**Kick-off: 1 kW AC servo motor**

Machine builders who buy our amplifiers want a matching motor for indexing tables, feeders and belt axes. We need an AC servo motor with an absolute encoder and no brake. We make motors and drives on our own lines, and plan 20,000 a year.

**Performance**
- 1 kW at 2000 r/min: 4.77 N m continuous, 14.3 N m peak, 3000 r/min maximum.
- The 200 V class amplifier gives 5.3 A continuous and 15.9 A peak.
- Rotor inertia 10 to 14 kg cm², to suit the amplifier's tuning.
- Cogging below 1 % of rated torque.
- Position to 18 bits a turn. Turns are still counted on the amplifier's 3.6 V battery.

**Interfaces**
- 130 mm square flange, pilot 110 h7 x 3 mm, four M8 bolts on a 145 mm circle.
- Shaft end 24 h6, 50 mm usable, tip 55 mm before the mounting face.
- Existing cables fit receptacles MS3102A18-10P (power) and CM10-R10P (encoder).

**Room and mass**
- At most 160 mm behind the mounting face, and 125 mm above the axis on the connector side, without cable plugs. Elsewhere it may pass the flange's square by 1 mm at most.
- At most 7.5 kg.

**Loads and surroundings**
- Shaft limits: 980 N radial at the tip together with 490 N thrust.
- Bearing life of 15,000 h at 2000 r/min under 750 N at the tip.
- 0 to 40 °C, class F insulation.
- IP67 with plugs fitted, except where the shaft passes. Customers must be able to add a standard shaft seal there.
- A service technician must be able to change the encoder without disturbing the motor's own bearings.

**Cost and shop**
- Factory cost aim: 180 euros.
- Our shop makes no press fit tighter than 0.1 mm on the diameter at this size.
- Stampings from separate tools agree in hole position only to about 0.1 mm.

# The design

**Getting the torque into 160 mm**

The amplifier fixes the current, so I need 4.77 / 5.3 = 0.9 N m per ampere. The 130 mm square leaves room for a core about 120 mm across inside a frame. A permanent-magnet rotor has no rotor current to heat it, which suits a closed motor cooled only through its skin.

A one-piece core with overlapping coils is the first candidate. Its end turns would stand some 20 mm out at each end. Coils wound on single teeth need 8 mm, and the finished motor is 140.5 mm long behind its face. The overlapping winding would add 24 mm and break the 160 mm limit. So I take twelve separate teeth with one coil each, and ten poles. Separate teeth can be wound in the open and then closed into a ring.

Each coil has 35 turns of 1 mm wire, with four coils a phase. I estimate 0.66 mWb a tooth with the magnets at 100 °C. The linkage is 140 × 0.66 mWb × 0.966 = 0.089 Wb. Rated torque is then 1.5 × 5 pole pairs × 0.089 × 7.5 A peak = 5.0 N m. At 3000 r/min the back EMF is about 172 V between lines, and about 195 V with the magnets at 0 °C, just below the 200 V supply. A tooth 10.5 mm wide in a 44 mm stack runs at 0.66 mWb / 462 mm² = 1.4 T. At peak current the same sum gives 15 N m. Saturation takes some of that, and I estimate 14.6.

The cost aim picks the steel. Thinner 0.35 mm strip would lose less heat, but needs 126 sheets a stack where 0.5 mm M400-50A needs 88. At 167 Hz rated I accept the 0.5 mm sheet.

The rotor is 77 mm across in a 78.5 mm bore, which leaves 0.75 mm of air. Its N42SH magnets are 3 mm thick, bonded between low ribs and wound with a 0.25 mm glass band. At top speed each 20.6 g magnet pulls with 0.0206 × 0.0368 × 314² = 75 N. All ten load the band to about 11 MPa. A magnet arc of 33 degrees makes the two edges cancel each other's cogging. Core, magnets, brass balance plates, shaft and bearing rings come to about 12 kg cm². That already counts ten 7 mm holes in the core, which take off 0.8 and keep me mid-window.

The dies lock the sheets by 2 mm pegs. The end sheet is pierced so that one pack parts from the next. Its holes cannot all fit tightly when separate tools differ by 0.1 mm, so it has one tight hole, one slot and clear holes for the rest.

**Holding the stator when it is hot**

A die-cast frame 67 mm long would need draft: 1 degree is 1.2 mm a side to turn out of the bore. An extruded 6063-T6 section is straight, conducts well and is simply sawn. Grooves follow the bore and leave about 4 mm of wall round the core.

The shop allows 0.1 mm of interference. Aluminium outgrows steel by 11.5 × 10⁻⁶ per kelvin, so on 120 mm a dry fit lets go near 92 °C. I therefore use the expansion. The frame is heated to 180 °C, where it opens about 0.34 mm over the cold core. The stator is then potted under vacuum at 150 °C, and resin fills the gap that has opened by then. Once cold, the fit is about 0.18 mm tight, a hoop stress of 70,000 × 0.18 / 120 = 105 MPa. At 100 °C about 0.07 mm remains. A 3 mm dowel clocks the ring. Potting swells the frame, so its spigots are finished afterwards, running from the stator's bore.

**Shaft loads**

The bearings are 75 mm apart and the tip is 70.5 mm ahead of the front one. A tip load of 750 N puts 750 × 145.5 / 75 = 1,455 N on the front bearing. A 6205 with 14 kN rating would last about 7,400 h. A 6206 with 19.5 kN lasts 20,000 h. Under 980 N and 490 N together it lasts about 6,500 h when the thrust pulls outward, since the rear washer's 136 N then adds to it.

The 6206 takes thrust both ways. Its outer ring is clamped between a lip in the flange and a steel retainer, its inner ring between a shoulder and a retaining ring. The rear 6204 floats, pressed by a wave washer: 113 N/mm × 1.2 mm = 136 N. Bending in the C45 shaft is highest at the step behind the 24 mm end: 980 × 50 / 1,357 mm³ = 36 MPa. The retaining ring's groove is sharper: 27 MPa × notch factor 5 = 135 MPa, against some 200 that C45 stands in rotating bending.

The flange is gravity die-cast in A356, because its 12 mm ears are solid. Its bearing seat and frame socket are turned while it is held by the finished pilot. The bearing cover, rear bracket, terminal box and encoder base are thinner and pay for die-casting in A380. The bearing cover has a 45 mm bore, 7 mm deep, for a 30 × 45 × 7 seal.

**An encoder that comes off**

A code disc on the motor shaft would be shorter, but a technician would have to realign its optics on site. I give the encoder its own spindle in two small bearings and accept the extra length. A PPS Oldham slider drives it. Spring fingers take up the play, and a peg on each tongue lets it seat only one way. The board carries the photodiode array, the RS-485 driver and the turn sensor, which stands 1.5 mm over a magnet on the spindle's end. The processor that works out the 18 bits and stores the zero, and the regulator for the array's 3.3 V, belong on it too, but are not drawn. Cover off, harness unplugged, four screws out, and the encoder lifts away. The zero of a new one is stored from the back EMF.

**Wires and assembly**

A ring-shaped board joins the coils into a star. Three 1.25 mm² leads, at 5.3 / 1.25 = 4.2 A/mm², run from the power receptacle to a keyed plug. The plug goes through a window in the bracket onto that board. The earth lead ends on a bare spot face in the same window. Leads are long enough to tip the terminal box while plug and earth screw are fitted.

The stator goes into the frame first. Rotor, bearings, flange and bearing cover are built as one unit and slide in from the front. Then come bracket, terminal box, encoder and cover.

**Check against the brief**

- Torque at 5.3 A: not shown; 5.0 against 4.77 N m rests on an estimated flux. Top speed: to be tested under load. With cold magnets the back EMF alone takes about 195 V; past 200 V the amplifier must weaken the field. Holding that torque continuously at 40 °C is to be tested: hot copper loses 3 × 5.3² × 0.57 Ω = 48 W.
- Class F: met by the ratings of wire, tape, resin and connection board. Ordinary FR4 is rated for about 130 °C, 25 short of the 155 °C of class F, so the connection board is of a laminate rated for 155 °C.
- Peak torque: to be tested. An estimated 14.6 against 14.3 N m is a thin margin. Before release a field computation must settle both torques; a shortfall needs a longer stack.
- Inertia: met, about 12 kg cm².
- Cogging: to be tested. I estimate 0.5 % if magnet width and chamfer hold within 0.05 mm, but a wrong arc raises it quickly.
- Encoder: 18-bit disc, turn sensor with its magnet, and battery wire are provided; turn count and accuracy are to be tested. The board's processor and 3.3 V regulator are still to be added. Changing it without touching the motor's bearings: met.
- Flange, shaft end and receptacles: met, with a 110 h7 x 3 pilot, holes on 145, a 24 h6 x 50 end and both named types.
- Room: met, 140.5 of 160 mm long and 112.5 of 125 mm above the axis. The side labels stand 0.1 mm outside the flange's square.
- Mass: met at 6.5 of 7.5 kg.
- Shaft loads: met by sum for shaft and bearings; flange and bracket are to be tested at both limits. Life: 20,000 h by fatigue against 15,000, but the grease's life at running heat is still to be worked out.
- IP67: to be tested. O-rings, gaskets and bonded washers close every joint. Without the optional seal, only the bearing's own seal guards the shaft passage. Room for that seal: met.
- Shop limits: hole error met by the slotted end sheets, with 0.4 mm of play for 0.1. The fit is 0.1 mm before scatter, so bore and core need tolerances that let it go no tighter.
- Cost: not costed; it must be priced at 20,000 a year against 180 euros. The sawn extrusion, 0.5 mm strip and castings serve it.

Some weak spots stay. The stator's grip when hot needs a slip test. The flange's frame-screw holes leave 0.25 mm each way under the heads, and some of a lot may not line up, so they must be drilled after turning. The rear screws' centres stand as little as 4.3 mm from the bracket's edge, which their 8.8 mm washers overhang; its side must be filled out there. The tooth insulator has a sharp corner and an awkward gate, to be mended before the mould is cut and watched at the first moulding.

design.py (build123d, millimetres) builds the pieces and their assembly, and ends with product, the parts list, where each made piece names the folder of its shop programs. Its other words: bodies: what moves as one, the first standing still; joins: how the copies of a body hold; joints: a tree, each at 0 in the pose drawn; cables: drawn only; order: each copy with the way it comes from, and how far; show: about six seconds of the product at work; stands: false if it is held, hung or bolted down; mounted: what a wall, door or bench holds; in_place: wound, tied or threaded where it sits; carries: the load of its use; yearly: how many are made in a year; spec: the ratings, loads, sizes and flows of such a product; drives: what moves each axis. Part 1 of 3:

FILE: design.py
"""AC servo motor, 1 kW at 2000 r/min, 130 mm flange, 18 bit absolute encoder, no brake.

Housings and shaft are built in the motor's frame: z runs back from the mounting face, y is up.
"""
from functools import cache
from math import cos, radians, sin, tan

from build123d import *

# Mounting interface: 130 square, pilot 110 h7, four M8 holes on PCD 145, shaft end 24 h6
SQUARE, CORNER_D, EAR_T = 130, 165, 12
PILOT_D, PILOT_H = 110, 3
MOUNT_PCD, MOUNT_D = 145, 9
TIP_D, TIP_Z, TIP_LENGTH = 24, -55, 50
AXIS_HEIGHT = SQUARE / 2

# Stations along the axis
FRAME_FRONT, FRAME_REAR, BRACKET_BACK, BASE_BACK, COVER_FLANGE_BACK, LENGTH = 18, 75, 102.3, 110, 116.5, 140.5

# Outline of the body
HALF_HEIGHT, ARM, RELIEF_R, SIDE_END = 64.5, 42.5, 12, 63
TOP_GROOVES = [(7, 11, 1), (13, 17, 1.8), (19, 23, 3.5), (25, 29.5, 5.8)]  # from, to, depth
SIDE_GROOVE, SIDE_GROOVE_FLOOR = (22, 29.5), 59.9
TIE_PCD, TIE_ANGLE = 136, 30
NOTCH_W, NOTCH_DEPTH = 14, 8.5

# Shop sizes
STOCK, DRAFT, CORE_DRAFT, PIN_DRAFT, LEAD_IN = 0.6, 1.5, 3, 2, 0.5
FLANGE_STOCK = 1  # the flange, with its solid ears, is poured in a gravity die
SLIP = 0.04  # play of a spigot, off its diameter
CORD, GROOVE_W, GROOVE_DEPTH = 1.5, 2, 1.15  # the encoder's O-rings

# Stator: 12 divided teeth with one coil each, star connected
TEETH, STATOR_D, STATOR_BORE = 12, 120, 78.5
TURNS, WIRE_D = 35, 1  # copper fills 60 % of a coil's room; 0.41 ohm a phase, 48 W at full load
SHEET, LAYERS, STACK_FRONT = 0.5, 88, 35.5
STACK = SHEET * LAYERS
STACK_REAR = STACK_FRONT + STACK
TOOTH_W, SLOT_IN, SLOT_OUT, SHOE_W, SHOE_TIP = 10.5, 41.5, 52.5, 18.4, 39.8
TONGUE_R, TONGUE_AT = 1.2, 57
INTERLOCK_D, INTERLOCK_H = 2, 0.3  # half-shears by which the die locks each sheet into the next
INTERLOCK_PLAY = 0.4  # in an end sheet's clear holes, and along its slot
STATOR_INTERLOCKS = [(0, 46), (-8, 56), (8, 56)]
LINER, LINER_LENGTH, WINDING_END, COIL_GAP = 1.3, 21.8, 8, 1
CROWN_R = 2 * WIRE_D  # the first layer's bend at the tooth's ends
TAPE_T, TAPE_W = 0.13, 12
TERMINAL_D, TERMINAL_LENGTH, TERMINAL_R, TERMINAL_ANGLE = 1.2, 9.5, 54.5, 5.5
TERMINAL_POST_D, TERMINAL_POST_H, TERMINAL_DEPTH, TERMINAL_KNURL = 3.6, 4.5, 3.5, 0.04  # only the knurl's teeth bite, so the posts don't crack
PEG_D, PEG_H, PEG_R = 2.2, 3, 53.4
POTTING_D, POTTING_BORE = 116, 79.5
RING_BOARD_D, RING_BOARD_BORE, RING_BOARD_Z, BOARD_T = 115, 83, STACK_REAR + WINDING_END, 1.6
RING_BOARD_BACK = RING_BOARD_Z + BOARD_T

# The phases' header stands on the connection board, under the bracket's window; its plug goes in from above
HEADER_X, HEADER_Y, HEADER, HEADER_FLOOR, HEADER_DEPTH = -7.5, 42, (20, 10, 7.2), 1.6, 7
PHASE_PITCH, PHASE_PAD_Y, PHASE_PLUG = 6.2, 44.5, (18, 20, 4.8)
LEAD_D = 1.7  # 1.25 mm2 in thin-wall ETFE, 600 V

# Frame bores and spigots
# A bonded shrink fit: the frame goes on at 180 C, and the stator is potted under vacuum at 150 C, where the frame stands 0.04 off the core.
# The resin runs down the core's twelve notches, fills that gap whatever the two sizes' scatter, and sets. So the fit is 0.18 tight when
# cold (110 MPa in the thinnest wall) and still 0.07 at 100 C, where it presses with 2.5 MPa and holds 270 N m and 4700 N without the bond.
SHRINK = 0.1
FRAME_BORE, FRAME_HOLLOW_D = STATOR_D - SHRINK, 118
DOWEL_D, DOWEL_LENGTH, DOWEL_R, DOWEL_PRESS, DOWEL_RIB_D = 3, 32, 58.3, 0.02, 6
DOWEL_NOTCH_W = 3.6  # the dowel clocks the ring as it drops into the hot frame; the resin then fills its play
SPIGOT_D, SPIGOT_H, SOCKET_DEPTH = 124, 5, 5.5
# The spigots' O-rings are stretched 2 % and squeezed 15 to 28 %; the largest is 124.6 across, and meets a lead-in of 125
FRAME_SEAL_D, FRAME_CORD, SPIGOT_GROOVE_W, SPIGOT_GROOVE_DEPTH, SPIGOT_GROOVE_AT = 120, 1, 1.3, 0.75, 2.7
SOCKET_LEAD_IN = (0.5, 1.5)
FRONT_SPIGOT_END, REAR_SPIGOT_END = FRAME_FRONT - SPIGOT_H, FRAME_REAR + SPIGOT_H
SPIGOT_GROOVES_Z = (FRAME_FRONT - SPIGOT_GROOVE_AT, FRAME_REAR + SPIGOT_GROOVE_AT)
TIE_TAP_DEPTH, TIE_DRILL_DEPTH = 13, 16

# Rotor: 10 poles under a glass band, 0.75 mm of air
POLES, ROTOR_D, BAND_T, MAGNET_T = 10, 77, 0.25, 3
MAGNET_ARC, MAGNET_CHAMFER = 33, 0.8  # matched to the slots, so that a magnet's two edges cancel each other's cogging; width and chamfer are ground within 0.05
CORE_D = ROTOR_D - 2 * (BAND_T + MAGNET_T)
CORE_SEAT_D, CORE_PRESS, PLATE_PRESS, RIB_W, RIB_H = 34, 0.04, 0.06, 1.7, 0.8
ROTOR_INTERLOCK_PCD = 64
KEYWAY_W, KEYWAY_DEPTH, KEYWAY_Z = 5, 2, STACK_FRONT - 0.5
LIGHTENING_D, LIGHTENING_PCD = 7, 51  # they bring the rotor to 12 kg cm2
PLATE_D, PLATE_T = 74, 1.9

# Bearings (bore, outside, width) and what locates them
B6206, B6204, B688 = (30, 62, 16), (20, 47, 14), (8, 16, 5)
FRONT_BEARING_Z, REAR_BEARING_Z = 7.5, 83.5
FRONT_BEARING_END = FRONT_BEARING_Z + B6206[2]
JOURNAL_FIT, SEAT_FIT, BOND_GAP = 0.01, 0.008, 0.02  # k5 on the shaft; N7 in the encoder's base; bonded on its spindle
COLLAR_D, REAR_SHOULDER_D, CORE_SEAT_END = 37, 26, 82
CLIP_GROOVE_D, CLIP_GROOVE_W, CLIP_T = 28.6, 1.6, 1.5  # DIN 471, 30 mm
# The retainer stays 0.3 off the flange's hub, so its screws, 1000 N each, clamp the outer ring on the flange's lip
RETAINER_D, RETAINER_T, RETAINER_STEP, ABUTMENT_D = 90, 4.76, 1.7, 55
RETAINER_Z = FRONT_BEARING_END - RETAINER_STEP
FLANGE_HUB_END = RETAINER_Z - 0.3
HUB_FRONT, REAR_SEAT_FLOOR, BRACKET_FLOOR = 84, 99, 98.6
RIB_Z = 93.2  # 3 mm from the connection board's live pins
# Wave washer: 113 N/mm over 1.2 mm gives 136 N at 1140 MPa
WAVE_WASHER, WAVES, WAVE_FREE_H = (39, 46.4, 0.45), 4, 2.7

# Bearing cover; its bore takes the optional 30 x 45 x 7 oil seal
RECESS_D, RECESS_FLOOR = 89, 5
CAP_D, CAP_FACE, CAP_SCREW_PCD, CAP_SCREW_Z = 87.2, -2.5, 77, 2.6
SEAL_D, SEAL_FLOOR, SEAL_LIP_END, SEAL_LIP_D = 45, 4.5, 5.5, 31
CAP_SEAL_D, CAP_PILOT_END, CAP_PILOT_BORE = 84, 7, 49  # its O-ring lies outside the screws
POCKET_R, POCKET_RIB, POCKET_CLEAR, POCKET_DEPTH = (24.5, 40.5), 4, 9, 4.5

# Terminal box and power receptacle MS3102A18-10P: flange 35, holes 27, thread 1 1/8-18 UNEF
POWER_X, POWER_Z, POWER_TOP = -13.5, 79.8, 112.5
PAD_W, PAD_TOP, PAD_STEP = 58, 68.5, 0.4
BOX_SCREW_PITCH, BOX_SCREW_Z = 51, (79.5, 99)
FOOT_H, SEAT_H, SEAT_SIZE, SEAT_CORNER_R = 6, 3.8, 7, 3.2
STEP_H, TOWER_H, TOWER_W, TOWER_BULGE, SKIRT_H = 10.5, 21.5, 36.2, 1.5, 3.3
BOX_BLEND_R, BOX_EDGE_R = 1.5, 0.8
WINDOW_X, WINDOW_Z = (-28.5, 4.5), (81.8, 96.6)
LEDGE_X, EARTH_AT, EARTH_SEAT_D = -19.6, (-23.3, 63.5, 87.3), 9  # the earth lug's spot face, on a ledge in the window
BOX_BORE, BOX_ROOM_W, BOX_GASKET, GASKET_WEB, GASKET_T, GASKET_GAP = 28.5, 32, (43.6, 23.4), 3.2, 1, 0.8
MS_FLANGE, MS_HOLES, MS_FLANGE_T, MS_THREAD_D, MS_PITCH, MS_BORE, MS_PINS = 35, 27, 2.4, 28.6, 25.4 / 18, 24.6, 6.6
MS_SEAT = PAD_TOP + TOWER_H + GASKET_GAP
MS_REAR_D, MS_REAR, MS_CUPS = 25, 8, 12

# Encoder outside, and its receptacle CM10-R10P
BASE_W, BASE_CUT, BASE_SCREW_R, BASE_SCREW_ANGLE, SLEEVE_H = 84.6, 69.8, 46.5, 40, 3.5
COVER_SCREW_R, COVER_SCREW_ANGLE, COVER_NOTCH_R = 45, 55, 4.8
COVER_D, COVER_BORE, COVER_WALL, COVER_EDGE_R = 80.4, 75.4, 2.5, 3
BOSS_W, BOSS_TOP, BOSS_BLEND_R = 26.6, 41.4, 1
SQUARE_POCKET, SQUARE_POCKET_Y, SQUARE_POCKET_DEPTH = 4.2, 28, 5
CM_Z, CM_TOP, CM_FLANGE, CM_FLANGE_T, CM_HOLES, CM_D, CM_BORE, CM_PINS = 128, 50.9, 24, 1.5, 17.5, 14.4, 12.4, 2.6
CM_SEAT = BOSS_TOP + GASKET_GAP / 2
CM_REAR_D, CM_REAR, CM_TAILS, CM_PILOT_DEPTH = 12.6, 6, 8.5, 6.6

# Encoder inside
BASE_SPIGOT_D, BASE_SPIGOT_H, BASE_FLOOR, BASE_ROOM_D, BASE_LIP_H, BASE_SEAL_D = 38, 2.5, 105.3, 70, 2.5, 77
BASE_DOWEL_LENGTH = 6
TAIL_D, TAIL_END, SPINDLE_FRONT, KEY_W, KEY_DEPTH, KEY_CHAMFER = 18, 101.1, 102.7, 4, 2.5, 0.3
# Oldham slider: two fingers on each tongue, 2.7 N each, keep its whole drive flank on the slot's and follow its wear.
# They hold 43 N mm, where the encoder asks 18 at the peak torque, and let it slide under 2 N.
TONGUE_LENGTH, TONGUE_BEAM, FINGER_T, FINGER_GAP, FINGER_PAD, FINGER_PRELOAD = 17.4, 1.9, 0.8, 0.25, 2, 0.1
SLIDER_PLAY = 0.3  # end play at each slot's floor keeps thrust off the encoder
KEY_PEG_D, KEY_PEG_H, KEY_HOLE_D, KEY_HOLE_DEPTH, KEY_HOLE_AT = 1.6, 1.5, 2.5, 2, (6.5, -0.7)  # turned half round, a tongue stands on its peg
SPINDLE_HEAD_END, SPINDLE_NECK_D, SPINDLE_SEAT_Z, SPINDLE_END = 107.2, 10, 109.5, 124.3
BASE_HUB_FRONT, BASE_HUB_END, BASE_SHOULDER_D, BASE_SHOULDER_W = 107.9, 121, 14, 2
BASE_SHOULDER_Z = SPINDLE_SEAT_Z + B688[2]
SPINDLE_BEARINGS_Z = (SPINDLE_SEAT_Z, BASE_SHOULDER_Z + BASE_SHOULDER_W)
DISC_HUB_Z = SPINDLE_BEARINGS_Z[1] + B688[2]
DISC_D, DISC_BORE, DISC_T, DISC_Z, DISC_HUB_D, TRACK_R = 44, 14, 1, 124.5, 22, 18
LED_D, LED_Z, LED_PILLAR_END = 4.7, 115.5, 118.5
POST_R, POST_ANGLE, POST_D, POST_TAP_DEPTH = 28, 30, 6.4, 6.2
ENCODER_BOARD_D, ENCODER_BOARD_TOP, ENCODER_BOARD_Z = 64, 20, 128.7  # the grating stands 0.5 off the disc
SENSOR, GRATING_T, SOCKET_Y, LED_PADS = (7, 8, 2), 0.7, 8, [(27, 1.3), (27, -1.3)]
TURN_SENSOR, LINE_DRIVER, LINE_DRIVER_X = (3, 3, 0.9), (4.9, 6, 1.7), -18  # the turn sensor stands 1.5 off its magnet

# Washers: bore, outside, thickness
SPRING_M5, SPRING_M4, SPRING_M3, SPRING_M25 = (5.1, 8.8, 1.3), (4.1, 7.6, 0.9), (3.1, 5.6, 0.7), (2.6, 4.9, 0.6)
PLAIN_M3, SEALING_M4 = (3.2, 7, 0.5), (4.1, 7, 1)
LABEL_T = 0.1

COUPLING_D, COUPLING_HUB_D, COUPLING_BOLT_PCD, COUPLING_BOLT_ANGLE = 68, 46, 53, 65
COUPLING_Z = (-30, -65.5, -73.5, -76.3, -93.7, -96.5, -104.5, -120)


def lean(height, angle):
    """What a drafted wall gains over its height."""
    return height * tan(radians(angle))


def polar(radius, angle):
    return radius * cos(radians(angle)), radius * sin(radians(angle))


def bolt_circle(radius, first, count=4):
    return [polar(radius, first + 360 / count * k) for k in range(count)]


def square(pitch):
    return [(x * pitch / 2, y * pitch / 2) for x, y in ((1, 1), (-1, 1), (-1, -1), (1, -1))]


TIES = bolt_circle(TIE_PCD / 2, TIE_ANGLE)
MOUNTS = bolt_circle(MOUNT_PCD / 2, 45)
CAP_SCREWS = bolt_circle(CAP_SCREW_PCD / 2, 45)
BASE_SCREWS = bolt_circle(BASE_SCREW_R, BASE_SCREW_ANGLE)
COVER_SCREWS = bolt_circle(COVER_SCREW_R, COVER_SCREW_ANGLE)
POSTS = bolt_circle(POST_R, POST_ANGLE, 3)
STATOR_DOWEL, BASE_DOWEL = (DOWEL_R, 0), POSTS[2]
ROTOR_INTERLOCKS = bolt_circle(ROTOR_INTERLOCK_PCD / 2, 0, POLES // 2)
BOX_SCREWS = [(side * BOX_SCREW_PITCH / 2, POWER_Z - z) for side in (-1, 1) for z in BOX_SCREW_Z]  # in the box's frame
CM_PIN_GRID = [(CM_PINS * (k - (n - 1) / 2), CM_PINS * row) for row, n in ((1, 3), (0, 4), (-1, 3)) for k in range(n)]


def level(z):
    return Plane.XY.offset(z)


def outline(points, plane=Plane.XY):
    """A closed sketch through points; a third number rounds that corner."""
    with BuildSketch(plane) as sketch:
        with BuildLine():
            Polyline(*[p[:2] for p in points], close=True)
        make_face()
        for x, y, radius in [p for p in points if len(p) == 3]:
            fillet(sketch.vertices().sort_by_distance((x, y, 0))[0], radius)
    return sketch.sketch


def mirrored(half):
    """The points of one side, followed by those of the other."""
    return half + [(-p[0], *p[1:]) for p in half[::-1]]


def section(points):
    """Half a section through the axis, as (radius, z), for a revolve."""
    return outline(points, Plane.XZ)


def circles(places, diameter, z):
    with BuildSketch(level(z)) as sketch:
        with Locations(*places):
            Circle(diameter / 2)
    return sketch.sketch


def cones(places, diameter, z0, z1, angle):
    """Drafted bosses or core pins: diameter at z0, growing toward z1."""
    with BuildPart() as part:
        with Locations(*places):
            add(revolved([(0, z0), (diameter / 2, z0), (diameter / 2 + lean(abs(z1 - z0), angle), z1), (0, z1)]))
    return part.part


def revolved(points):
    with BuildPart() as part:
        revolve(section(points), Axis.Z)
    return part.part


def tapped_hole(size, pitch, tap_depth, drill_depth, point=True):
    """A blind tapped hole from z = 0 downward, with its deeper core hole."""
    r, core = size / 2, (size - pitch) / 2
    return revolved([(0, 0), (r, 0), (r, -tap_depth), (core, -tap_depth), (core, -drill_depth),
                     (0, -drill_depth - (lean(core, 31) if point else 0))])


def drilled_hole(diameter, depth):
    """A blind hole from z = 0 downward, with the drill's point."""
    return revolved([(0, 0), (diameter / 2, 0), (diameter / 2, -depth), (0, -depth - lean(diameter / 2, 31))])


def ring(bore, outside, height):
    with BuildPart() as part:
        with BuildSketch():
            Circle(outside / 2)
            Circle(bore / 2, mode=Mode.SUBTRACT)
        extrude(amount=height)
    return part.part


def lamination(face, interlocks):
    """One sheet of a core, with a pit below and a peg above at each interlock."""
    with BuildPart() as part:
        extrude(face, SHEET)
        extrude(circles(interlocks, INTERLOCK_D, 0), INTERLOCK_H, mode=Mode.SUBTRACT)
        extrude(circles(interlocks, INTERLOCK_D, SHEET), INTERLOCK_H)
    return part.part


def end_holes(interlocks):
    """An end sheet's tight hole; the two centres of its slot, which points at that hole from the farthest peg; its clear holes."""
    first, tight, *others, far = interlocks
    along = (Vector(far) - Vector(tight)).normalized() * INTERLOCK_PLAY / 2
    return tight, [(far[0] + side * along.X, far[1] + side * along.Y) for side in (-1, 1)], [first, *others]


def end_lamination(face, interlocks):
    """The pierced sheet that parts one pack from the next. It grips one peg all round, and a second between the flanks of a slot."""
    tight, slot, clear = end_holes(interlocks)
    with BuildPart() as part:
        extrude(face, SHEET)
        with BuildSketch():
            with Locations(tight):
                Circle(INTERLOCK_D / 2)
            SlotCenterPoint(interlocks[-1], slot[0], INTERLOCK_D)
            with Locations(*clear):
                Circle((INTERLOCK_D + INTERLOCK_PLAY) / 2)
        extrude(amount=SHEET, mode=Mode.SUBTRACT)
    return part.part


def body_outline(z, half_height=HALF_HEIGHT):
    """The cross shape of flange neck, frame and bracket: flat on top, crowned at the sides."""
    with BuildSketch(level(z)) as sketch:
        with BuildLine():
            Polyline((SIDE_END, ARM), (ARM, ARM), (ARM, half_height), (-ARM, half_height), (-ARM, ARM), (-SIDE_END, ARM))
            ThreePointArc((-SIDE_END, ARM), (-SQUARE / 2, 0), (-SIDE_END, -ARM))
            Polyline((-SIDE_END, -ARM), (-ARM, -ARM), (-ARM, -half_height), (ARM, -half_height), (ARM, -ARM), (SIDE_END, -ARM))
            ThreePointArc((SIDE_END, -ARM), (SQUARE / 2, 0), (SIDE_END, ARM))
        make_face()
        fillet([v for v in sketch.vertices() if abs(abs(v.X) - ARM) + abs(abs(v.Y) - ARM) < 0.01], RELIEF_R)
    return sketch.sketch


def spigot_socket(face, way):
    """The bore that takes one of the frame's spigots, with a shallow lead-in for its O-ring."""
    r, floor = SPIGOT_D / 2, face + way * SOCKET_DEPTH
    return [(r + SOCKET_LEAD_IN[0], face), (r, face + way * SOCKET_LEAD_IN[1]), (r, floor), (r - 1.7, floor)]


# ---------------------------------------------------------------- Front flange

def flange_notches():
    """Four pockets, open to the edge, that sink the front housing screws."""
    with BuildPart() as part:
        with BuildSketch(level(-FLANGE_STOCK)):
            for k, (x, y) in enumerate(TIES):
                with Locations(Location((x, y), 90 * k) * Pos(NOTCH_W / 2, 0)):
                    SlotOverall(2 * NOTCH_W, NOTCH_W)
        extrude(amount=NOTCH_DEPTH + FLANGE_STOCK, taper=CORE_DRAFT)
    return part.part


def flange_pocket():
    """One of eight pockets behind the flange, between a rib on the x axis and a rib with a screw boss."""
    mouth, web, floor, hub_r, rim_r, rib = FRONT_BEARING_END + 2, 8.5, 3.5, 34.6, SPIGOT_D / 2 - 1.1, 3
    with BuildPart() as part:
        revolve(section([(hub_r, mouth), (hub_r + lean(mouth - web, PIN_DRAFT), web), (47.6, web), (48, floor),
                         (rim_r - lean(mouth - floor, PIN_DRAFT), floor), (rim_r, mouth)]), Axis.Z, 45)
        for turn in (0, 45):
            with BuildSketch(level(mouth)):
                Rectangle(2 * rim_r + 4, rib, rotation=turn)
            extrude(amount=floor - mouth, taper=-PIN_DRAFT, mode=Mode.SUBTRACT)
        add(cones(CAP_SCREWS[:1], 10.5, mouth, floor, PIN_DRAFT), mode=Mode.SUBTRACT)
        fillet([e for e in part.edges() if e.center().Z < mouth - 1], 1.5)
    return part.part


@cache
def flange_casting():
    face, recess = -FLANGE_STOCK, RECESS_FLOOR - FLANGE_STOCK
    hub_end, neck_end, socket_floor = FLANGE_HUB_END + FLANGE_STOCK, FRAME_FRONT + FLANGE_STOCK, FRAME_FRONT - SOCKET_DEPTH - 0.5
    with BuildPart() as part:
        with BuildSketch(level(face)) as plate:
            Rectangle(SQUARE, SQUARE)
            Circle(CORNER_D / 2, mode=Mode.INTERSECT)
            fillet(plate.vertices(), 5)
        extrude(amount=EAR_T - face, taper=DRAFT)
        with BuildSketch(level(EAR_T)):
            add(body_outline(0, SQUARE))
            Rectangle(*[SQUARE - 2 * lean(EAR_T - face, DRAFT)] * 2, mode=Mode.INTERSECT)
        extrude(amount=neck_end - EAR_T, taper=DRAFT)
        add(cones([(0, 0)], PILOT_D + 2 * FLANGE_STOCK, face - PILOT_H, face, CORE_DRAFT))
        # Socket for the frame's spigot; ribs rise from its floor to the hub
        add(cones([(0, 0)], SPIGOT_D - 2 * FLANGE_STOCK - 0.4, socket_floor, neck_end, PIN_DRAFT), mode=Mode.SUBTRACT)
        revolve(section([(0, socket_floor), (50.5, socket_floor), (45, hub_end), (0, hub_end)]), Axis.Z)
        pocket = flange_pocket()
        with PolarLocations(0, 4):
            add([pocket, pocket.mirror(Plane.XZ)], mode=Mode.SUBTRACT)
        add(cones([(0, 0)], RECESS_D - 2 * FLANGE_STOCK - 0.8, recess, face - PILOT_H, CORE_DRAFT), mode=Mode.SUBTRACT)
        for bore, floor in ((ABUTMENT_D, recess), (B6206[1], FRONT_BEARING_Z + FLANGE_STOCK)):
            add(cones([(0, 0)], bore - 2 * (FLANGE_STOCK + lean(hub_end - floor, PIN_DRAFT)), floor, hub_end, PIN_DRAFT), mode=Mode.SUBTRACT)
        # A wall round the inner end of each notch
        add(cones(bolt_circle(TIE_PCD / 2 - 4, TIE_ANGLE), 12, NOTCH_DEPTH + 2.8, 2, CORE_DRAFT))
        add(flange_notches(), mode=Mode.SUBTRACT)
        add(cones(CAP_SCREWS, 4.5, recess, hub_end, 1), mode=Mode.SUBTRACT)
        add(cones(TIES, 5.5, NOTCH_DEPTH, neck_end, PIN_DRAFT), mode=Mode.SUBTRACT)
        add(cones(MOUNTS, MOUNT_D, face, EAR_T, DRAFT), mode=Mode.SUBTRACT)
        fillet(part.edges(Select.LAST).filter_by(GeomType.CIRCLE).group_by(Axis.Z)[-1], LEAD_IN)
    return part.part


FLANGE_SOCKET = spigot_socket(FRAME_FRONT, -1)
FLANGE_SEAT = [(B6206[1] / 2 + LEAD_IN, FLANGE_HUB_END), (B6206[1] / 2, FLANGE_HUB_END - LEAD_IN), (B6206[1] / 2, FRONT_BEARING_Z),
               (ABUTMENT_D / 2, FRONT_BEARING_Z), (ABUTMENT_D / 2, RECESS_FLOOR - 1)]
FLANGE_PILOT = [(PILOT_D / 2 - LEAD_IN, -PILOT_H), (PILOT_D / 2, LEAD_IN - PILOT_H), (PILOT_D / 2, 0)]
FLANGE_RECESS = [(RECESS_D / 2 + 0.3, -PILOT_H), (RECESS_D / 2, 0.3 - PILOT_H), (RECESS_D / 2, RECESS_FLOOR),
                 (ABUTMENT_D / 2 + 0.3, RECESS_FLOOR), (ABUTMENT_D / 2, RECESS_FLOOR + 0.3)]


def make_front_flange():
    with BuildPart() as part:
        add(flange_casting())
        revolve(section([(0, 30), (0, RECESS_FLOOR - 1), *FLANGE_SEAT[::-1], (FLANGE_SOCKET[-1][0], FLANGE_HUB_END),
                         *FLANGE_SOCKET[::-1], (90, FRAME_FRONT), (90, 30)]), Axis.Z, mode=Mode.SUBTRACT)
        revolve(section([(0, -9), (0, RECESS_FLOOR + 0.3), *FLANGE_RECESS[::-1], *FLANGE_PILOT, (90, 0), (90, -9)]), Axis.Z, mode=Mode.SUBTRACT)
    return part.part


# ---------------------------------------------------------------- Bearing cover and retainer

def cap_reliefs():
    """The four screw seats of the bearing cover, open to its rim."""
    with BuildPart() as part:
        with BuildSketch(level(CAP_FACE)):
            with PolarLocations(CAP_SCREW_PCD / 2 + 5, 4, 45):
                SlotCenterToCenter(10, 11)
        extrude(amount=CAP_SCREW_Z - CAP_FACE, taper=5)
    return part.part


def cap_pocket():
    """One of eight cast pockets, between a rib on the x axis and a screw seat."""
    with BuildPart() as part:
        with BuildSketch(level(CAP_FACE)) as mouth:
            Circle(POCKET_R[1])
            Circle(POCKET_R[0], mode=Mode.SUBTRACT)
            with Locations((0, POCKET_RIB / 2)):
                Rectangle(50, 50, align=Align.MIN, mode=Mode.INTERSECT)
            with Locations(Rot(0, 0, 45) * Pos(0, -POCKET_CLEAR)):
                Rectangle(60, 60, align=Align.MIN, mode=Mode.SUBTRACT)
            fillet(mouth.vertices(), 2.2)
        extrude(amount=POCKET_DEPTH, taper=12)
        fillet(part.faces().sort_by(Axis.Z)[-1].edges(), 0.8)
    return part.part


@cache
def cap_casting():
    back, pilot_end = RECESS_FLOOR + STOCK, CAP_PILOT_END + STOCK
    seal_r, pilot_r, lip_r = (SEAL_D - STOCK) / 2, (ABUTMENT_D + STOCK) / 2, (SEAL_LIP_D - STOCK) / 2
    with BuildPart() as part:
        revolve(section([(seal_r, CAP_FACE), (CAP_D / 2 - lean(back - CAP_FACE, PIN_DRAFT), CAP_FACE, 0.6), (CAP_D / 2, back),
                         (pilot_r + 0.2, back), (pilot_r, pilot_end), (CAP_PILOT_BORE / 2 - 0.3, pilot_end), (CAP_PILOT_BORE / 2 - 0.6, SEAL_LIP_END + STOCK),
                         (lip_r - 0.2, SEAL_LIP_END + STOCK), (lip_r, SEAL_FLOOR - STOCK), (seal_r - 0.4, SEAL_FLOOR - STOCK)]), Axis.Z)
        pocket = cap_pocket()
        with PolarLocations(0, 4):
            add([pocket, pocket.mirror(Plane.XZ)], mode=Mode.SUBTRACT)
        add(cap_reliefs(), mode=Mode.SUBTRACT)
        add(cones(CAP_SCREWS, 4.5, CAP_SCREW_Z, back, 5), mode=Mode.SUBTRACT)
    return part.part


CAP_PILOT_R, CAP_REBATE_R, CAP_REBATE_Z = (ABUTMENT_D - SLIP) / 2, CAP_SEAL_D / 2 + 0.1, RECESS_FLOOR - SPIGOT_GROOVE_DEPTH
CAP_BACK = [(CAP_PILOT_R - 0.3, CAP_PILOT_END), (CAP_PILOT_R, CAP_PILOT_END - 0.3), (CAP_PILOT_R, RECESS_FLOOR),
            (CAP_REBATE_R, RECESS_FLOOR), (CAP_REBATE_R, CAP_REBATE_Z)]
CAP_BACK_BORE = [(CAP_PILOT_BORE / 2, CAP_PILOT_END), (CAP_PILOT_BORE / 2, SEAL_LIP_END), (SEAL_LIP_D / 2, SEAL_LIP_END), (SEAL_LIP_D / 2, SEAL_FLOOR - 1)]
CAP_SEAL_BORE = [(SEAL_D / 2 + LEAD_IN, CAP_FACE), (SEAL_D / 2, CAP_FACE + LEAD_IN), (SEAL_D / 2, SEAL_FLOOR)]


def make_bearing_cover():
    with BuildPart() as part:
        add(cap_casting())
        revolve(section([(0, 10), (0, SEAL_FLOOR - 1), *CAP_BACK_BORE[::-1], *CAP_BACK, (50, CAP_REBATE_Z), (50, 10)]), Axis.Z, mode=Mode.SUBTRACT)
        revolve(section([(0, CAP_FACE), *CAP_SEAL_BORE, (0, SEAL_FLOOR)]), Axis.Z, mode=Mode.SUBTRACT)
    return part.part


RETAINER_SEAT_R = B6206[1] / 2 + 0.15
RETAINER_SEAT = [(RETAINER_SEAT_R + 0.3, 0), (RETAINER_SEAT_R, 0.3), (RETAINER_SEAT_R, RETAINER_STEP), (ABUTMENT_D / 2, RETAINER_STEP)]


def make_bearing_retainer():
    with BuildPart() as part:
        revolve(section([*RETAINER_SEAT, (ABUTMENT_D / 2, RETAINER_T), (RETAINER_D / 2, RETAINER_T), (RETAINER_D / 2, 0)]), Axis.Z)
        with Locations(*CAP_SCREWS):
            Hole(4 / 2)
    return part.part


# ---------------------------------------------------------------- Frame

def frame_profile():
    """The outside of the extruded section."""
    with BuildSketch() as sketch:
        add(body_outline(0))
        for start, end, depth in TOP_GROOVES:
            with GridLocations(start + end, 2 * HALF_HEIGHT, 2, 2):
                RectangleRounded(end - start, 2 * depth, 0.5, mode=Mode.SUBTRACT)
        with GridLocations(2 * (SIDE_GROOVE_FLOOR + 5), sum(SIDE_GROOVE), 2, 2):
            RectangleRounded(10, SIDE_GROOVE[1] - SIDE_GROOVE[0], 0.5, mode=Mode.SUBTRACT)
        fillet([v for v in sketch.vertices() if min(abs(abs(v.X) - ARM), abs(abs(v.Y) - ARM)) < 0.01 and Vector(v).length > 75], 0.6)
    return sketch.sketch


def frame_hollow():
    """Its inside, with a rib for the stator's dowel."""
    with BuildSketch() as sketch:
        Circle(FRAME_HOLLOW_D / 2)
        with Locations(STATOR_DOWEL):
            Circle(DOWEL_RIB_D / 2, mode=Mode.SUBTRACT)
        fillet(sketch.vertices().filter_by(lambda v: abs(v.Y) > 1), 1.5)
    return sketch.sketch


SPIGOT_R, DOWEL_RIB_TIP = (SPIGOT_D - SLIP) / 2, DOWEL_R - DOWEL_RIB_D / 2
SPIGOT_GROOVE_D = 2 * (SPIGOT_R - SPIGOT_GROOVE_DEPTH)  # the O-rings are drawn stretched onto it
RELIEF_BORE = STATOR_D + 0.5
STATOR_SEAT = [(RELIEF_BORE / 2, REAR_SPIGOT_END), (FRAME_BORE / 2, REAR_SPIGOT_END - 0.6), (FRAME_BORE / 2, STACK_FRONT + 2),
               (RELIEF_BORE / 2, STACK_FRONT + 1), (RELIEF_BORE / 2, STACK_FRONT), (DOWEL_RIB_TIP - 1, STACK_FRONT)]  # relieved at the stop
FRAME_SPIGOTS = [[(SPIGOT_R - 0.3, end), (SPIGOT_R, end + way * 0.3), (SPIGOT_R, face)]
                 for end, face, way in ((FRONT_SPIGOT_END, FRAME_FRONT, 1), (REAR_SPIGOT_END, FRAME_REAR, -1))]


def make_frame():
    with BuildPart() as part:
        extrude(level(FRONT_SPIGOT_END) * frame_profile(), REAR_SPIGOT_END - FRONT_SPIGOT_END)
        extrude(frame_hollow(), REAR_SPIGOT_END, mode=Mode.SUBTRACT)
        revolve(section([(0, REAR_SPIGOT_END), *STATOR_SEAT, (0, STACK_FRONT)]), Axis.Z, mode=Mode.SUBTRACT)
        extrude(circles([STATOR_DOWEL], DOWEL_D - DOWEL_PRESS, 0), STACK_FRONT, mode=Mode.SUBTRACT)
        for spigot in FRAME_SPIGOTS:
            revolve(section([*spigot, (90, spigot[-1][1]), (90, spigot[0][1])]), Axis.Z, mode=Mode.SUBTRACT)
        with Locations(*[(0, 0, z - SPIGOT_GROOVE_W / 2) for z in SPIGOT_GROOVES_Z]):
            add(ring(SPIGOT_GROOVE_D, SQUARE, SPIGOT_GROOVE_W), mode=Mode.SUBTRACT)
        hole = tapped_hole(5, 0.8, TIE_TAP_DEPTH, TIE_DRILL_DEPTH)
        with Locations(*[Pos(x, y, FRAME_REAR) for x, y in TIES], *[Pos(x, y, FRAME_FRONT) * Rot(180, 0, 0) for x, y in TIES]):
            add(hole, mode=Mode.SUBTRACT)
    return part.part


# ---------------------------------------------------------------- Rear bracket

BRACKET_PARTING = FRAME_REAR - STOCK
ON_PAD = Pos(POWER_X, PAD_TOP, POWER_Z) * Rot(-90, 0, 0)  # the terminal box's frame: z up, y toward the shaft end
PAD_TAP_DEPTH, PAD_DRILL_DEPTH = 5.5, 6.3
BASE_TAP_DEPTH, BASE_DRILL_DEPTH, EARTH_TAP_DEPTH = 5.8, 7, 9.5
BASE_DOWEL_REAM_DEPTH, BASE_DOWEL_DRILL_DEPTH = BASE_DOWEL_LENGTH / 2 + 0.3, BASE_DOWEL_LENGTH / 2 + 1
ON_EARTH = Pos(*EARTH_AT) * Rot(-90, 0, 0)


def bracket_room():
    """The hollow behind the winding, round the rear bearing's hub."""
    mouth_r, hub_r = (SPIGOT_D - STOCK) / 2, 27.2
    return revolved([(0, BRACKET_PARTING), (mouth_r, BRACKET_PARTING), (mouth_r - lean(BRACKET_FLOOR - BRACKET_PARTING, PIN_DRAFT), BRACKET_FLOOR, 1.5),
                     (hub_r + lean(BRACKET_FLOOR - HUB_FRONT, CORE_DRAFT), BRACKET_FLOOR, 1.5), (hub_r, HUB_FRONT - STOCK), (0, HUB_FRONT - STOCK)])


def bracket_window(top=PAD_TOP + 1):
    """The way for the phases' plug, from the terminal box down to the connection board."""
    with BuildPart() as part:
        with BuildSketch(Plane.XZ.offset(-50)):
            with Locations((sum(WINDOW_X) / 2, sum(WINDOW_Z) / 2)):
                RectangleRounded(WINDOW_X[1] - WINDOW_X[0] - 2, WINDOW_Z[1] - WINDOW_Z[0] - 2, 2)
        extrude(amount=50 - top, taper=-CORE_DRAFT)
        with BuildSketch(Plane.XZ.offset(-EARTH_AT[1] - STOCK)):
            with Locations((LEDGE_X, sum(WINDOW_Z) / 2)):
                Rectangle(20, 30, align=(Align.MAX, Align.CENTER))
        extrude(amount=15, taper=-CORE_DRAFT, mode=Mode.SUBTRACT)
    return part.part


def corner_cores():
    """Pockets in the four corners of the bracket that carry no screw; the frame hides them."""
    with BuildPart() as core:
        with BuildSketch(level(BRACKET_PARTING)) as pocket:
            with Locations((ARM - 2.2, SIDE_END - 1.6)):
                Rectangle(ARM - TOP_GROOVES[-1][1] - 3.2, 16, align=Align.MAX)
            Circle(SPIGOT_D / 2 + 2, mode=Mode.SUBTRACT)
            fillet(pocket.vertices(), 1.6)
        extrude(amount=BRACKET_FLOOR - BRACKET_PARTING)
        draft(core.faces().filter_by(lambda f: f.bounding_box().size.Z > 1), level(BRACKET_PARTING), DRAFT)
    return [Rot(0, 0, 90 * k) * core.part for k in range(4)]


@cache
def bracket_casting():
    depth, land = BRACKET_BACK - BRACKET_PARTING, BRACKET_BACK + STOCK
    seat_r, floor = (B6204[1] - STOCK) / 2, REAR_SEAT_FLOOR - STOCK
    with BuildPart() as part:
        with BuildSketch(level(BRACKET_PARTING)) as face:
            add(body_outline(0))
            with Locations((POWER_X, PAD_TOP + STOCK + 0.3)):
                Rectangle(PAD_W, 10, align=(Align.CENTER, Align.MAX))
            fillet([v for v in face.vertices() if Vector(v).length > 75 and v.Y < PAD_TOP], 1.5)
        extrude(amount=depth)
        draft(part.faces().filter_by(lambda f: f.bounding_box().size.Z > 1), level(BRACKET_PARTING), 1)
        fillet([e for e in part.faces().sort_by(Axis.Z)[-1].edges() if e.bounding_box().max.Y < HALF_HEIGHT], 0.6)
        with Locations((POWER_X, HALF_HEIGHT - lean(depth, 1), BRACKET_BACK - PAD_STEP)):
            Box(PAD_W + 2, 10, 1, align=(Align.CENTER, Align.MIN, Align.MIN), mode=Mode.SUBTRACT)
        add(cones([(0, 0)], BASE_W - 2, land, BRACKET_BACK, 10))
        add(bracket_room(), mode=Mode.SUBTRACT)
        # Ribs with the bosses for the encoder's screws and dowel
        with BuildSketch(level(BRACKET_FLOOR)):
            with PolarLocations(44, 10, BASE_SCREW_ANGLE + 90, 270, endpoint=True):
                Rectangle(36, 3)
        extrude(amount=RIB_Z - BRACKET_FLOOR, taper=4)
        add(cones(BASE_SCREWS, 6.6, RIB_Z, BRACKET_FLOOR, 5))
        add(cones([BASE_DOWEL], 7, BRACKET_FLOOR - 3, BRACKET_FLOOR, 5))
        revolve(section([(0, HUB_FRONT - 1), (seat_r, HUB_FRONT - 1), (seat_r - lean(floor - HUB_FRONT, PIN_DRAFT), floor),
                         (BASE_SPIGOT_D / 2 - 0.3, floor), (BASE_SPIGOT_D / 2 - 0.7, land), (0, land)]), Axis.Z, mode=Mode.SUBTRACT)
        add(bracket_window(), mode=Mode.SUBTRACT)
        add(cones(TIES, 5.5, BRACKET_BACK, BRACKET_PARTING, DRAFT), mode=Mode.SUBTRACT)
        add(corner_cores(), mode=Mode.SUBTRACT)
    return part.part


BRACKET_SOCKET = spigot_socket(FRAME_REAR, 1)
BRACKET_SEAT = [(B6204[1] / 2 + LEAD_IN, HUB_FRONT), (B6204[1] / 2, HUB_FRONT + LEAD_IN), (B6204[1] / 2, REAR_SEAT_FLOOR),
                (BASE_SPIGOT_D / 2, REAR_SEAT_FLOOR), (BASE_SPIGOT_D / 2, BRACKET_BACK + 1)]


def make_rear_bracket():
    with BuildPart() as part:
        add(bracket_casting())
        revolve(section([(0, 70), (90, 70), (90, FRAME_REAR), *BRACKET_SOCKET, (29, FRAME_REAR + SOCKET_DEPTH), (29, HUB_FRONT), *BRACKET_SEAT,
                         (0, BRACKET_BACK + 1)]), Axis.Z, mode=Mode.SUBTRACT)
        split(bisect_by=level(BRACKET_BACK), keep=Keep.BOTTOM)
        split(bisect_by=Plane(ON_PAD), keep=Keep.BOTTOM)
        with Locations(*[ON_PAD * Pos(x, y) for x, y in BOX_SCREWS]):
            add(tapped_hole(3, 0.5, PAD_TAP_DEPTH, PAD_DRILL_DEPTH, point=False), mode=Mode.SUBTRACT)
        with Locations(*[(x, y, BRACKET_BACK) for x, y in BASE_SCREWS]):
            add(tapped_hole(3, 0.5, BASE_TAP_DEPTH, BASE_DRILL_DEPTH), mode=Mode.SUBTRACT)
        with Locations((*BASE_DOWEL, BRACKET_BACK)):
            add(drilled_hole(DOWEL_D - 0.1, BASE_DOWEL_DRILL_DEPTH), mode=Mode.SUBTRACT)
            Hole((DOWEL_D - DOWEL_PRESS) / 2, BASE_DOWEL_REAM_DEPTH)
        with Locations(ON_EARTH):
            Cylinder(EARTH_SEAT_D / 2, 2 * STOCK, align=(Align.CENTER, Align.CENTER, Align.MIN), mode=Mode.SUBTRACT)
            Hole(4 / 2, EARTH_TAP_DEPTH)
    return part.part


# ---------------------------------------------------------------- Terminal box

FOOT_FRONT, FOOT_BACK = POWER_Z - FRAME_REAR, POWER_Z - BRACKET_BACK
FOOT_MID = (FOOT_FRONT + FOOT_BACK) / 2
TOWER_TAP_DEPTH, TOWER_DRILL_DEPTH = 7.2, 8.5


def tower_outline(z, back):
    half = TOWER_W / 2
    with BuildSketch(level(z)) as sketch:
        with BuildLine():
            Polyline((-half, half), (-half, back), (half, back), (half, half))
            ThreePointArc((half, half), (0, half + TOWER_BULGE), (-half, half))
        make_face()
        fillet(sketch.vertices(), 2)
    return sketch.sketch


def box_room():
    """The hollow over the bracket's window, and the recess for the gasket round it."""
    with BuildPart() as part:
        with BuildSketch(level(-STOCK)):
            with Locations((0, FOOT_MID)):
                RectangleRounded(BOX_GASKET[0] + 0.8, BOX_GASKET[1] + 0.8, 2.4)
        extrude(amount=STOCK + GASKET_GAP, taper=5)
        with BuildSketch(level(GASKET_GAP)):
            with Locations((0, FOOT_MID)):
                RectangleRounded(BOX_ROOM_W, BOX_GASKET[1] - 2 * GASKET_WEB, 2.5)
        extrude(amount=STEP_H - GASKET_GAP - 3, taper=CORE_DRAFT + 1)
    return part.part


def skirt_cores():
    """Holes from below that thin the tower's front corners."""
    return cones(square(MS_HOLES + 1)[:2], 3.4, 9, -SKIRT_H, CORE_DRAFT)


def box_seats():
    """Spot faces under the four screws, open to the corners of the foot."""
    with BuildSketch(level(SEAT_H)) as sketch:
        for x, y in BOX_SCREWS:
            with Locations((x + 2 * (1 if x > 0 else -1), y + 2 * (1 if y > FOOT_MID else -1))):
                RectangleRounded(SEAT_SIZE + 4, SEAT_SIZE + 4, SEAT_CORNER_R)
    return sketch.sketch


@cache
def box_casting():
    top = TOWER_H + STOCK
    wall = lambda half, z: half - lean(z + STOCK, DRAFT)
    hat = [(PAD_W / 2, -STOCK), (wall(PAD_W / 2, FOOT_H), FOOT_H), (wall(TOWER_W / 2, FOOT_H), FOOT_H, BOX_BLEND_R), (wall(TOWER_W / 2, top), top)]
    stair = [(FOOT_BACK, -STOCK), (FOOT_FRONT, -STOCK), (wall(FOOT_FRONT, top), top), (-wall(TOWER_W / 2, top), top),
             (-wall(TOWER_W / 2, STEP_H), STEP_H, BOX_BLEND_R), (-wall(-FOOT_BACK, STEP_H), STEP_H, BOX_BLEND_R)]
    with BuildPart() as part:
        extrude(outline(mirrored(hat), Plane.XZ), PAD_W, both=True)
        extrude(outline(stair, Plane.YZ), PAD_W, both=True, mode=Mode.INTERSECT)
        fillet([e for e in part.edges() if abs(e.center().X) > 1 and 0 < e.center().Z < top - 1 and e.center().Y < 0 and
                (abs(e.center().X) > PAD_W / 2 - 1 or e.center().Y < FOOT_MID - 1)], BOX_EDGE_R)
        extrude(tower_outline(-STOCK, FOOT_MID), top + STOCK, taper=DRAFT)
        extrude(tower_outline(-STOCK, FOOT_FRONT + 1), STOCK - SKIRT_H, taper=CORE_DRAFT)
        add(cones([(0, 0)], BOX_BORE, 2.6, top, PIN_DRAFT), mode=Mode.SUBTRACT)
        add(box_room(), mode=Mode.SUBTRACT)
        add(skirt_cores(), mode=Mode.SUBTRACT)
    return part.part


def make_terminal_box():
    with BuildPart() as part:
        add(box_casting())
        split(bisect_by=level(TOWER_H), keep=Keep.BOTTOM)
        with Locations((0, FOOT_FRONT + 0.6, 0)):
            Box(70, 40, 2, align=(Align.CENTER, Align.MAX, Align.MAX), mode=Mode.SUBTRACT)
        extrude(box_seats(), FOOT_H, mode=Mode.SUBTRACT)
        with Locations(*BOX_SCREWS):
            Hole(3.4 / 2)
        with Locations(*[(x, y, TOWER_H) for x, y in square(MS_HOLES)]):
            add(tapped_hole(3, 0.5, TOWER_TAP_DEPTH, TOWER_DRILL_DEPTH), mode=Mode.SUBTRACT)
    return part.part


def make_box_gasket():
    with BuildPart() as part:
        with BuildSketch():
            RectangleRounded(*BOX_GASKET, 2)
            RectangleRounded(BOX_GASKET[0] - 2 * GASKET_WEB, BOX_GASKET[1] - 2 * GASKET_WEB, 2, mode=Mode.SUBTRACT)
        extrude(amount=GASKET_T)
    return part.part


# ---------------------------------------------------------------- Stator

TOOTH_HALF_ANGLE = 180 / TEETH

def segment_outline():
    """One tooth with its share of the yoke, along +y; a tongue on one seam, a socket on the other, a notch for the dowel in its back."""
    seam = 90 - TOOTH_HALF_ANGLE
    half = [(SHOE_W / 2 - 1, 36), (SHOE_W / 2, SHOE_TIP, 0.4), (TOOTH_W / 2, SLOT_IN, 0.5), (TOOTH_W / 2, SLOT_OUT, 0.3),
            (lean(SLOT_OUT, TOOTH_HALF_ANGLE), SLOT_OUT), polar(STATOR_D / 2 - 0.8, seam), polar(STATOR_D / 2 + 3, seam + 3)]
    with BuildSketch() as sketch:
        add(outline(mirrored(half)))
        Circle(STATOR_D / 2, mode=Mode.INTERSECT)
        Circle(STATOR_BORE / 2, mode=Mode.SUBTRACT)
        with Locations(polar(TONGUE_AT, seam)):
            Circle(TONGUE_R)
        with Locations(polar(TONGUE_AT, 180 - seam)):
            Circle(TONGUE_R + 0.03, mode=Mode.SUBTRACT)
        with Locations((0, DOWEL_R + 2)):
            SlotCenterToCenter(4, DOWEL_NOTCH_W, rotation=90, mode=Mode.SUBTRACT)
        fillet(sketch.vertices().group_by(Axis.Y)[-1], 0.3)
    return sketch.sketch


def make_stator_lamination():
    return lamination(segment_outline(), STATOR_INTERLOCKS)


def make_stator_end_lamination():
    return end_lamination(segment_outline(), STATOR_INTERLOCKS)


def slot_edge(y):
    """How far a tooth's winding may reach toward its neighbour's at this height."""
    return lean(y, TOOTH_HALF_ANGLE) - COIL_GAP / 2


def make_slot_tape():
    """Lines one side of the tooth, about z = 0, and laps 5.8 mm under each of the two insulators that meet there."""
    shoe, reach = (SHOE_W / 2, SHOE_TIP), slot_edge(SLOT_OUT - LINER)
    with BuildPart() as part:
        with BuildSketch(level(-TAPE_W / 2)):
            slot = outline([shoe, (TOOTH_W / 2, SLOT_IN, 0.5), (TOOTH_W / 2, SLOT_OUT, 0.3), (2 * reach, SLOT_OUT), (2 * reach, SHOE_TIP)])
            add(slot)
            add(offset(slot, -TAPE_T, mode=Mode.PRIVATE), mode=Mode.SUBTRACT)
            with Locations((0, SHOE_TIP + 0.4)):
                Rectangle(reach, SLOT_OUT, align=Align.MIN, mode=Mode.INTERSECT)
        extrude(amount=TAPE_W)
    return part.part


TERMINALS = [polar(TERMINAL_R, 90 + side * TERMINAL_ANGLE) for side in (-1, 1)]
TERMINAL_FOOT = TERMINAL_POST_H - TERMINAL_DEPTH


def post_outline(x, y, diameter):
    """A round post that leans on the insulator's outer cheek."""
    with BuildSketch() as sketch:
        with Locations((x, y)):
            Circle(diameter / 2)
            Rectangle(diameter, y - SLOT_OUT + LINER / 2, align=(Align.CENTER, Align.MAX))
    return sketch.sketch


@cache
def make_tooth_insulator():
    """Half a bobbin: two slot liners below z = 0; above, the crowned cap, two cheeks, two pin posts and a peg for the connection board."""
    x0, x1, y0, y1 = TOOTH_W / 2 + 0.05, TOOTH_W / 2 + LINER, SLOT_IN + LINER, SLOT_OUT - LINER
    inner, outer, low, high = slot_edge(SLOT_IN), slot_edge(y1), SLOT_IN + 0.05, SLOT_OUT - 0.05
    with BuildPart() as part:
        for side in (1, -1):
            liner = [(x0, low, 0.5), (inner, low), (inner, y0), (x1, y0), (x1, y1), (outer, y1), (outer, high), (x0, high, 0.5)]
            extrude(outline([(side * p[0], *p[1:]) for p in liner][::side]), -LINER_LENGTH, taper=0.5)
        for half, start, end in ((inner, low, y0), (outer, y1, high)):
            with BuildSketch():
                with Locations((0, (start + end) / 2)):
                    Rectangle(2 * half, end - start)
            extrude(amount=WINDING_END, taper=0.6)
        with BuildSketch(Plane.XZ.offset(-low - 0.2)):
            SlotOverall(2 * x1, 2 * CROWN_R)
            split(bisect_by=Plane.XZ, keep=Keep.BOTTOM)
        extrude(amount=low - high + 0.4)
        for x, y in TERMINALS:
            extrude(post_outline(x, y, TERMINAL_POST_D), TERMINAL_POST_H, taper=1)
            # A slot leads the wire through the cheek to its pin
            with BuildSketch(level(TERMINAL_POST_H)):
                with Locations((x, (y1 + high) / 2)):
                    Rectangle(WIRE_D + 0.3, 2 * LINER)
            extrude(amount=WINDING_END, taper=-PIN_DRAFT, mode=Mode.SUBTRACT)
        extrude(circles(TERMINALS, TERMINAL_D, TERMINAL_FOOT), TERMINAL_DEPTH, mode=Mode.SUBTRACT)
        peg_r, peg_end = PEG_D / 2, WINDING_END + PEG_H
        extrude(post_outline(0, PEG_R, PEG_D + 0.6), WINDING_END, taper=0.6)
        with Locations((0, PEG_R)):
            add(revolved([(0, WINDING_END), (peg_r, WINDING_END), (peg_r - 0.03, WINDING_END + BOARD_T), (peg_r / 2, peg_end), (0, peg_end)]))
    return part.part


@cache
def make_terminal_pin():
    r = TERMINAL_D / 2
    with BuildPart() as part:
        revolve(section([(0, 0), (r - 0.2, 0), (r, 0.3), (r, TERMINAL_LENGTH - 0.8), (r / 3, TERMINAL_LENGTH), (0, TERMINAL_LENGTH)]), Axis.Z)
        with BuildSketch(level(1)):
            with PolarLocations(r + TERMINAL_KNURL - 0.2, 6):
                RegularPolygon(0.2, 4)
        extrude(amount=TERMINAL_DEPTH - 1.5)
    return part.part


@cache
def make_coil():
    """The winding of one tooth, about z = 0; each of its ends is wrapped twice round a pin."""
    # Its turns are drawn as one solid; every second coil is wound the other way round
    core_w, end_build, wrap = TOOTH_W + 2 * LINER, WINDING_END - CROWN_R - 0.5, STACK / 2 + TERMINAL_POST_H
    with BuildPart() as part:
        for y in (SLOT_IN + LINER, SLOT_OUT - LINER):
            with BuildSketch(Plane.XZ.offset(-y)):
                RectangleRounded(2 * slot_edge(y), STACK + 2 * (CROWN_R + end_build), CROWN_R + min(slot_edge(y) - core_w / 2, end_build))
        loft(ruled=True)
        with BuildSketch(Plane.XZ):
            RectangleRounded(core_w, STACK + 2 * CROWN_R, CROWN_R)
        extrude(amount=-STATOR_D, mode=Mode.SUBTRACT)
        for x, y in TERMINALS:
            with Locations((x, y, wrap)):
                add(ring(TERMINAL_D, TERMINAL_D + 2 * WIRE_D, 2.2 * WIRE_D))
            with BuildSketch(Plane.XZ.offset(WIRE_D - y)):
                with Locations((x, wrap + 0.7 * WIRE_D)):
                    Circle(WIRE_D / 2)
            extrude(amount=y - SLOT_OUT + LINER)
    return part.part


TOOTH_PLACES = [Rot(0, 0, 360 / TEETH * k) for k in range(TEETH)]
INSULATOR_PLACES = [Pos(0, 0, STACK_FRONT) * Rot(0, 180, 0), Pos(0, 0, STACK_REAR)]
COIL_PLACE = Pos(0, 0, STACK_FRONT + STACK / 2)
TAPE_PLACES = [COIL_PLACE, COIL_PLACE * Rot(0, 180, 0)]
TERMINAL_PLACES = [Pos(x, y, STACK_REAR + TERMINAL_FOOT) for x, y in TERMINALS]


def make_potting():
    """Resin round both coil ends, between the coils, and in the notches of the core's back, where it sets round the dowel."""
    # Its film between core and frame, and what fills the slots' openings and the gaps round the insulators, are not drawn
    with BuildPart() as part:
        with BuildSketch(level(STACK_FRONT)):
            add(frame_hollow())
            offset(amount=-BOND_GAP)
            Circle(POTTING_BORE / 2, mode=Mode.SUBTRACT)
        extrude(amount=-WINDING_END)
        with Locations((0, 0, STACK_REAR)):
            add(ring(POTTING_BORE, POTTING_D, WINDING_END))
        with BuildSketch(level(STACK_FRONT)):
            with PolarLocations(48.5, TEETH, TOOTH_HALF_ANGLE):
                Rectangle(8, COIL_GAP - 0.2)
            with PolarLocations(DOWEL_R + 2, TEETH):
                SlotCenterToCenter(4, DOWEL_NOTCH_W - 2 * BOND_GAP)
            Circle(FRAME_BORE / 2 - BOND_GAP, mode=Mode.INTERSECT)
        extrude(amount=STACK)
        extrude(circles([STATOR_DOWEL], DOWEL_D, FRONT_SPIGOT_END), DOWEL_LENGTH, mode=Mode.SUBTRACT)
        for tooth in TOOTH_PLACES:
            add([tooth * COIL_PLACE * make_coil(), *[tooth * end * make_tooth_insulator() for end in INSULATOR_PLACES],
                 *[tooth * post * make_terminal_pin() for post in TERMINAL_PLACES]], mode=Mode.SUBTRACT)
    return part.part.solids().sort_by(SortBy.VOLUME)[-1]


# Each tooth's pins lie closer together than to the next tooth's, so the board fits only in steps of a whole tooth, which are all alike
COIL_PAD_ANGLES = [90 + 360 / TEETH * k + side * TERMINAL_ANGLE for k in range(TEETH) for side in (-1, 1)]
COIL_PADS, PEGS = [polar(TERMINAL_R, angle) for angle in COIL_PAD_ANGLES], bolt_circle(PEG_R, 90, TEETH)
PHASE_PADS = {phase: (HEADER_X + way * PHASE_PITCH, PHASE_PAD_Y) for phase, way in (("U", 1), ("V", 0), ("W", -1))}
COIL_HOLE_D, PHASE_HOLE_D, PEG_HOLE_D = 1.6, 1.7, 2.4


def make_connection_board():
    with BuildPart() as part:
        add(ring(RING_BOARD_BORE, RING_BOARD_D, BOARD_T))
        with Locations(*COIL_PADS):
            Hole(COIL_HOLE_D / 2)
        with Locations(*PHASE_PADS.values()):
            Hole(PHASE_HOLE_D / 2)
        with Locations(*PEGS):
            Hole(PEG_HOLE_D / 2)
    return part.part


# ---------------------------------------------------------------- Rotor

def step_up(diameter, z, way):
    """The lead-in chamfer at the start of a seat; way is +1 if the seat lies behind it."""
    points = [(diameter / 2 - LEAD_IN, z), (diameter / 2, z + way * LEAD_IN)]
    return points if way > 0 else points[::-1]


FRONT_JOURNAL_D, REAR_JOURNAL_D = B6206[0] + JOURNAL_FIT, B6204[0] + JOURNAL_FIT
COLLAR_END, JOURNAL_END = STACK_FRONT - PLATE_T, REAR_BEARING_Z + B6204[2]
SHAFT_FRONT = [(TIP_D / 2 - 1, TIP_Z), (TIP_D / 2, TIP_Z + 1), (TIP_D / 2, TIP_Z + TIP_LENGTH), *step_up(FRONT_JOURNAL_D, TIP_Z + TIP_LENGTH, 1),
               (FRONT_JOURNAL_D / 2, FRONT_BEARING_END), (COLLAR_D / 2, FRONT_BEARING_END)]
SHAFT_REAR = [(COLLAR_D / 2, COLLAR_END), (CORE_SEAT_D / 2, COLLAR_END), *step_up(CORE_SEAT_D, CORE_SEAT_END, -1),
              (REAR_SHOULDER_D / 2, CORE_SEAT_END), (REAR_SHOULDER_D / 2, REAR_BEARING_Z), (REAR_JOURNAL_D / 2, REAR_BEARING_Z),
              *step_up(REAR_JOURNAL_D, JOURNAL_END + 0.5, -1), (TAIL_D / 2, JOURNAL_END + 0.5), *step_up(TAIL_D, TAIL_END, -1)]
CENTRE_D, CENTRE_PILOT_D, CENTRE_DEPTH = 5.3, 2.5, 5.5


def coupling_slot():
    """The slot along x for one of the Oldham slider's tongues, below z = 0, with the hole for its peg."""
    half = KEY_W / 2
    with BuildPart() as part:
        extrude(outline(mirrored([(half + KEY_CHAMFER, 0), (half, -KEY_CHAMFER), (half, -KEY_DEPTH)]), Plane.YZ), TAIL_D / 2, both=True)
        with Locations(KEY_HOLE_AT):
            add(drilled_hole(KEY_HOLE_D, KEY_DEPTH + KEY_HOLE_DEPTH))
    return part.part


def make_shaft():
    sink = (CENTRE_D - CENTRE_PILOT_D) / 2 / tan(radians(30))
    centre = [(0, TIP_Z + CENTRE_DEPTH + lean(CENTRE_PILOT_D / 2, 31)), (CENTRE_PILOT_D / 2, TIP_Z + CENTRE_DEPTH), (CENTRE_PILOT_D / 2, TIP_Z + sink), (CENTRE_D / 2, TIP_Z)]
    with BuildPart() as part:
        revolve(section([*centre, *SHAFT_FRONT, *SHAFT_REAR, (0, TAIL_END)]), Axis.Z)
        with Locations((0, 0, FRONT_BEARING_Z - CLIP_GROOVE_W)):
            add(ring(CLIP_GROOVE_D, COLLAR_D, CLIP_GROOVE_W), mode=Mode.SUBTRACT)
        with Locations((0, 0, TAIL_END)):
            add(coupling_slot(), mode=Mode.SUBTRACT)
        with BuildSketch(Plane.YZ.offset(CORE_SEAT_D / 2 - KEYWAY_DEPTH)):  # the keyway for the core
            with Locations((0, (KEYWAY_Z + CORE_SEAT_END) / 2)):
                SlotCenterToCenter(CORE_SEAT_END - KEYWAY_Z, KEYWAY_W, rotation=90)
        extrude(amount=2 * KEYWAY_DEPTH, mode=Mode.SUBTRACT)
    return part.part
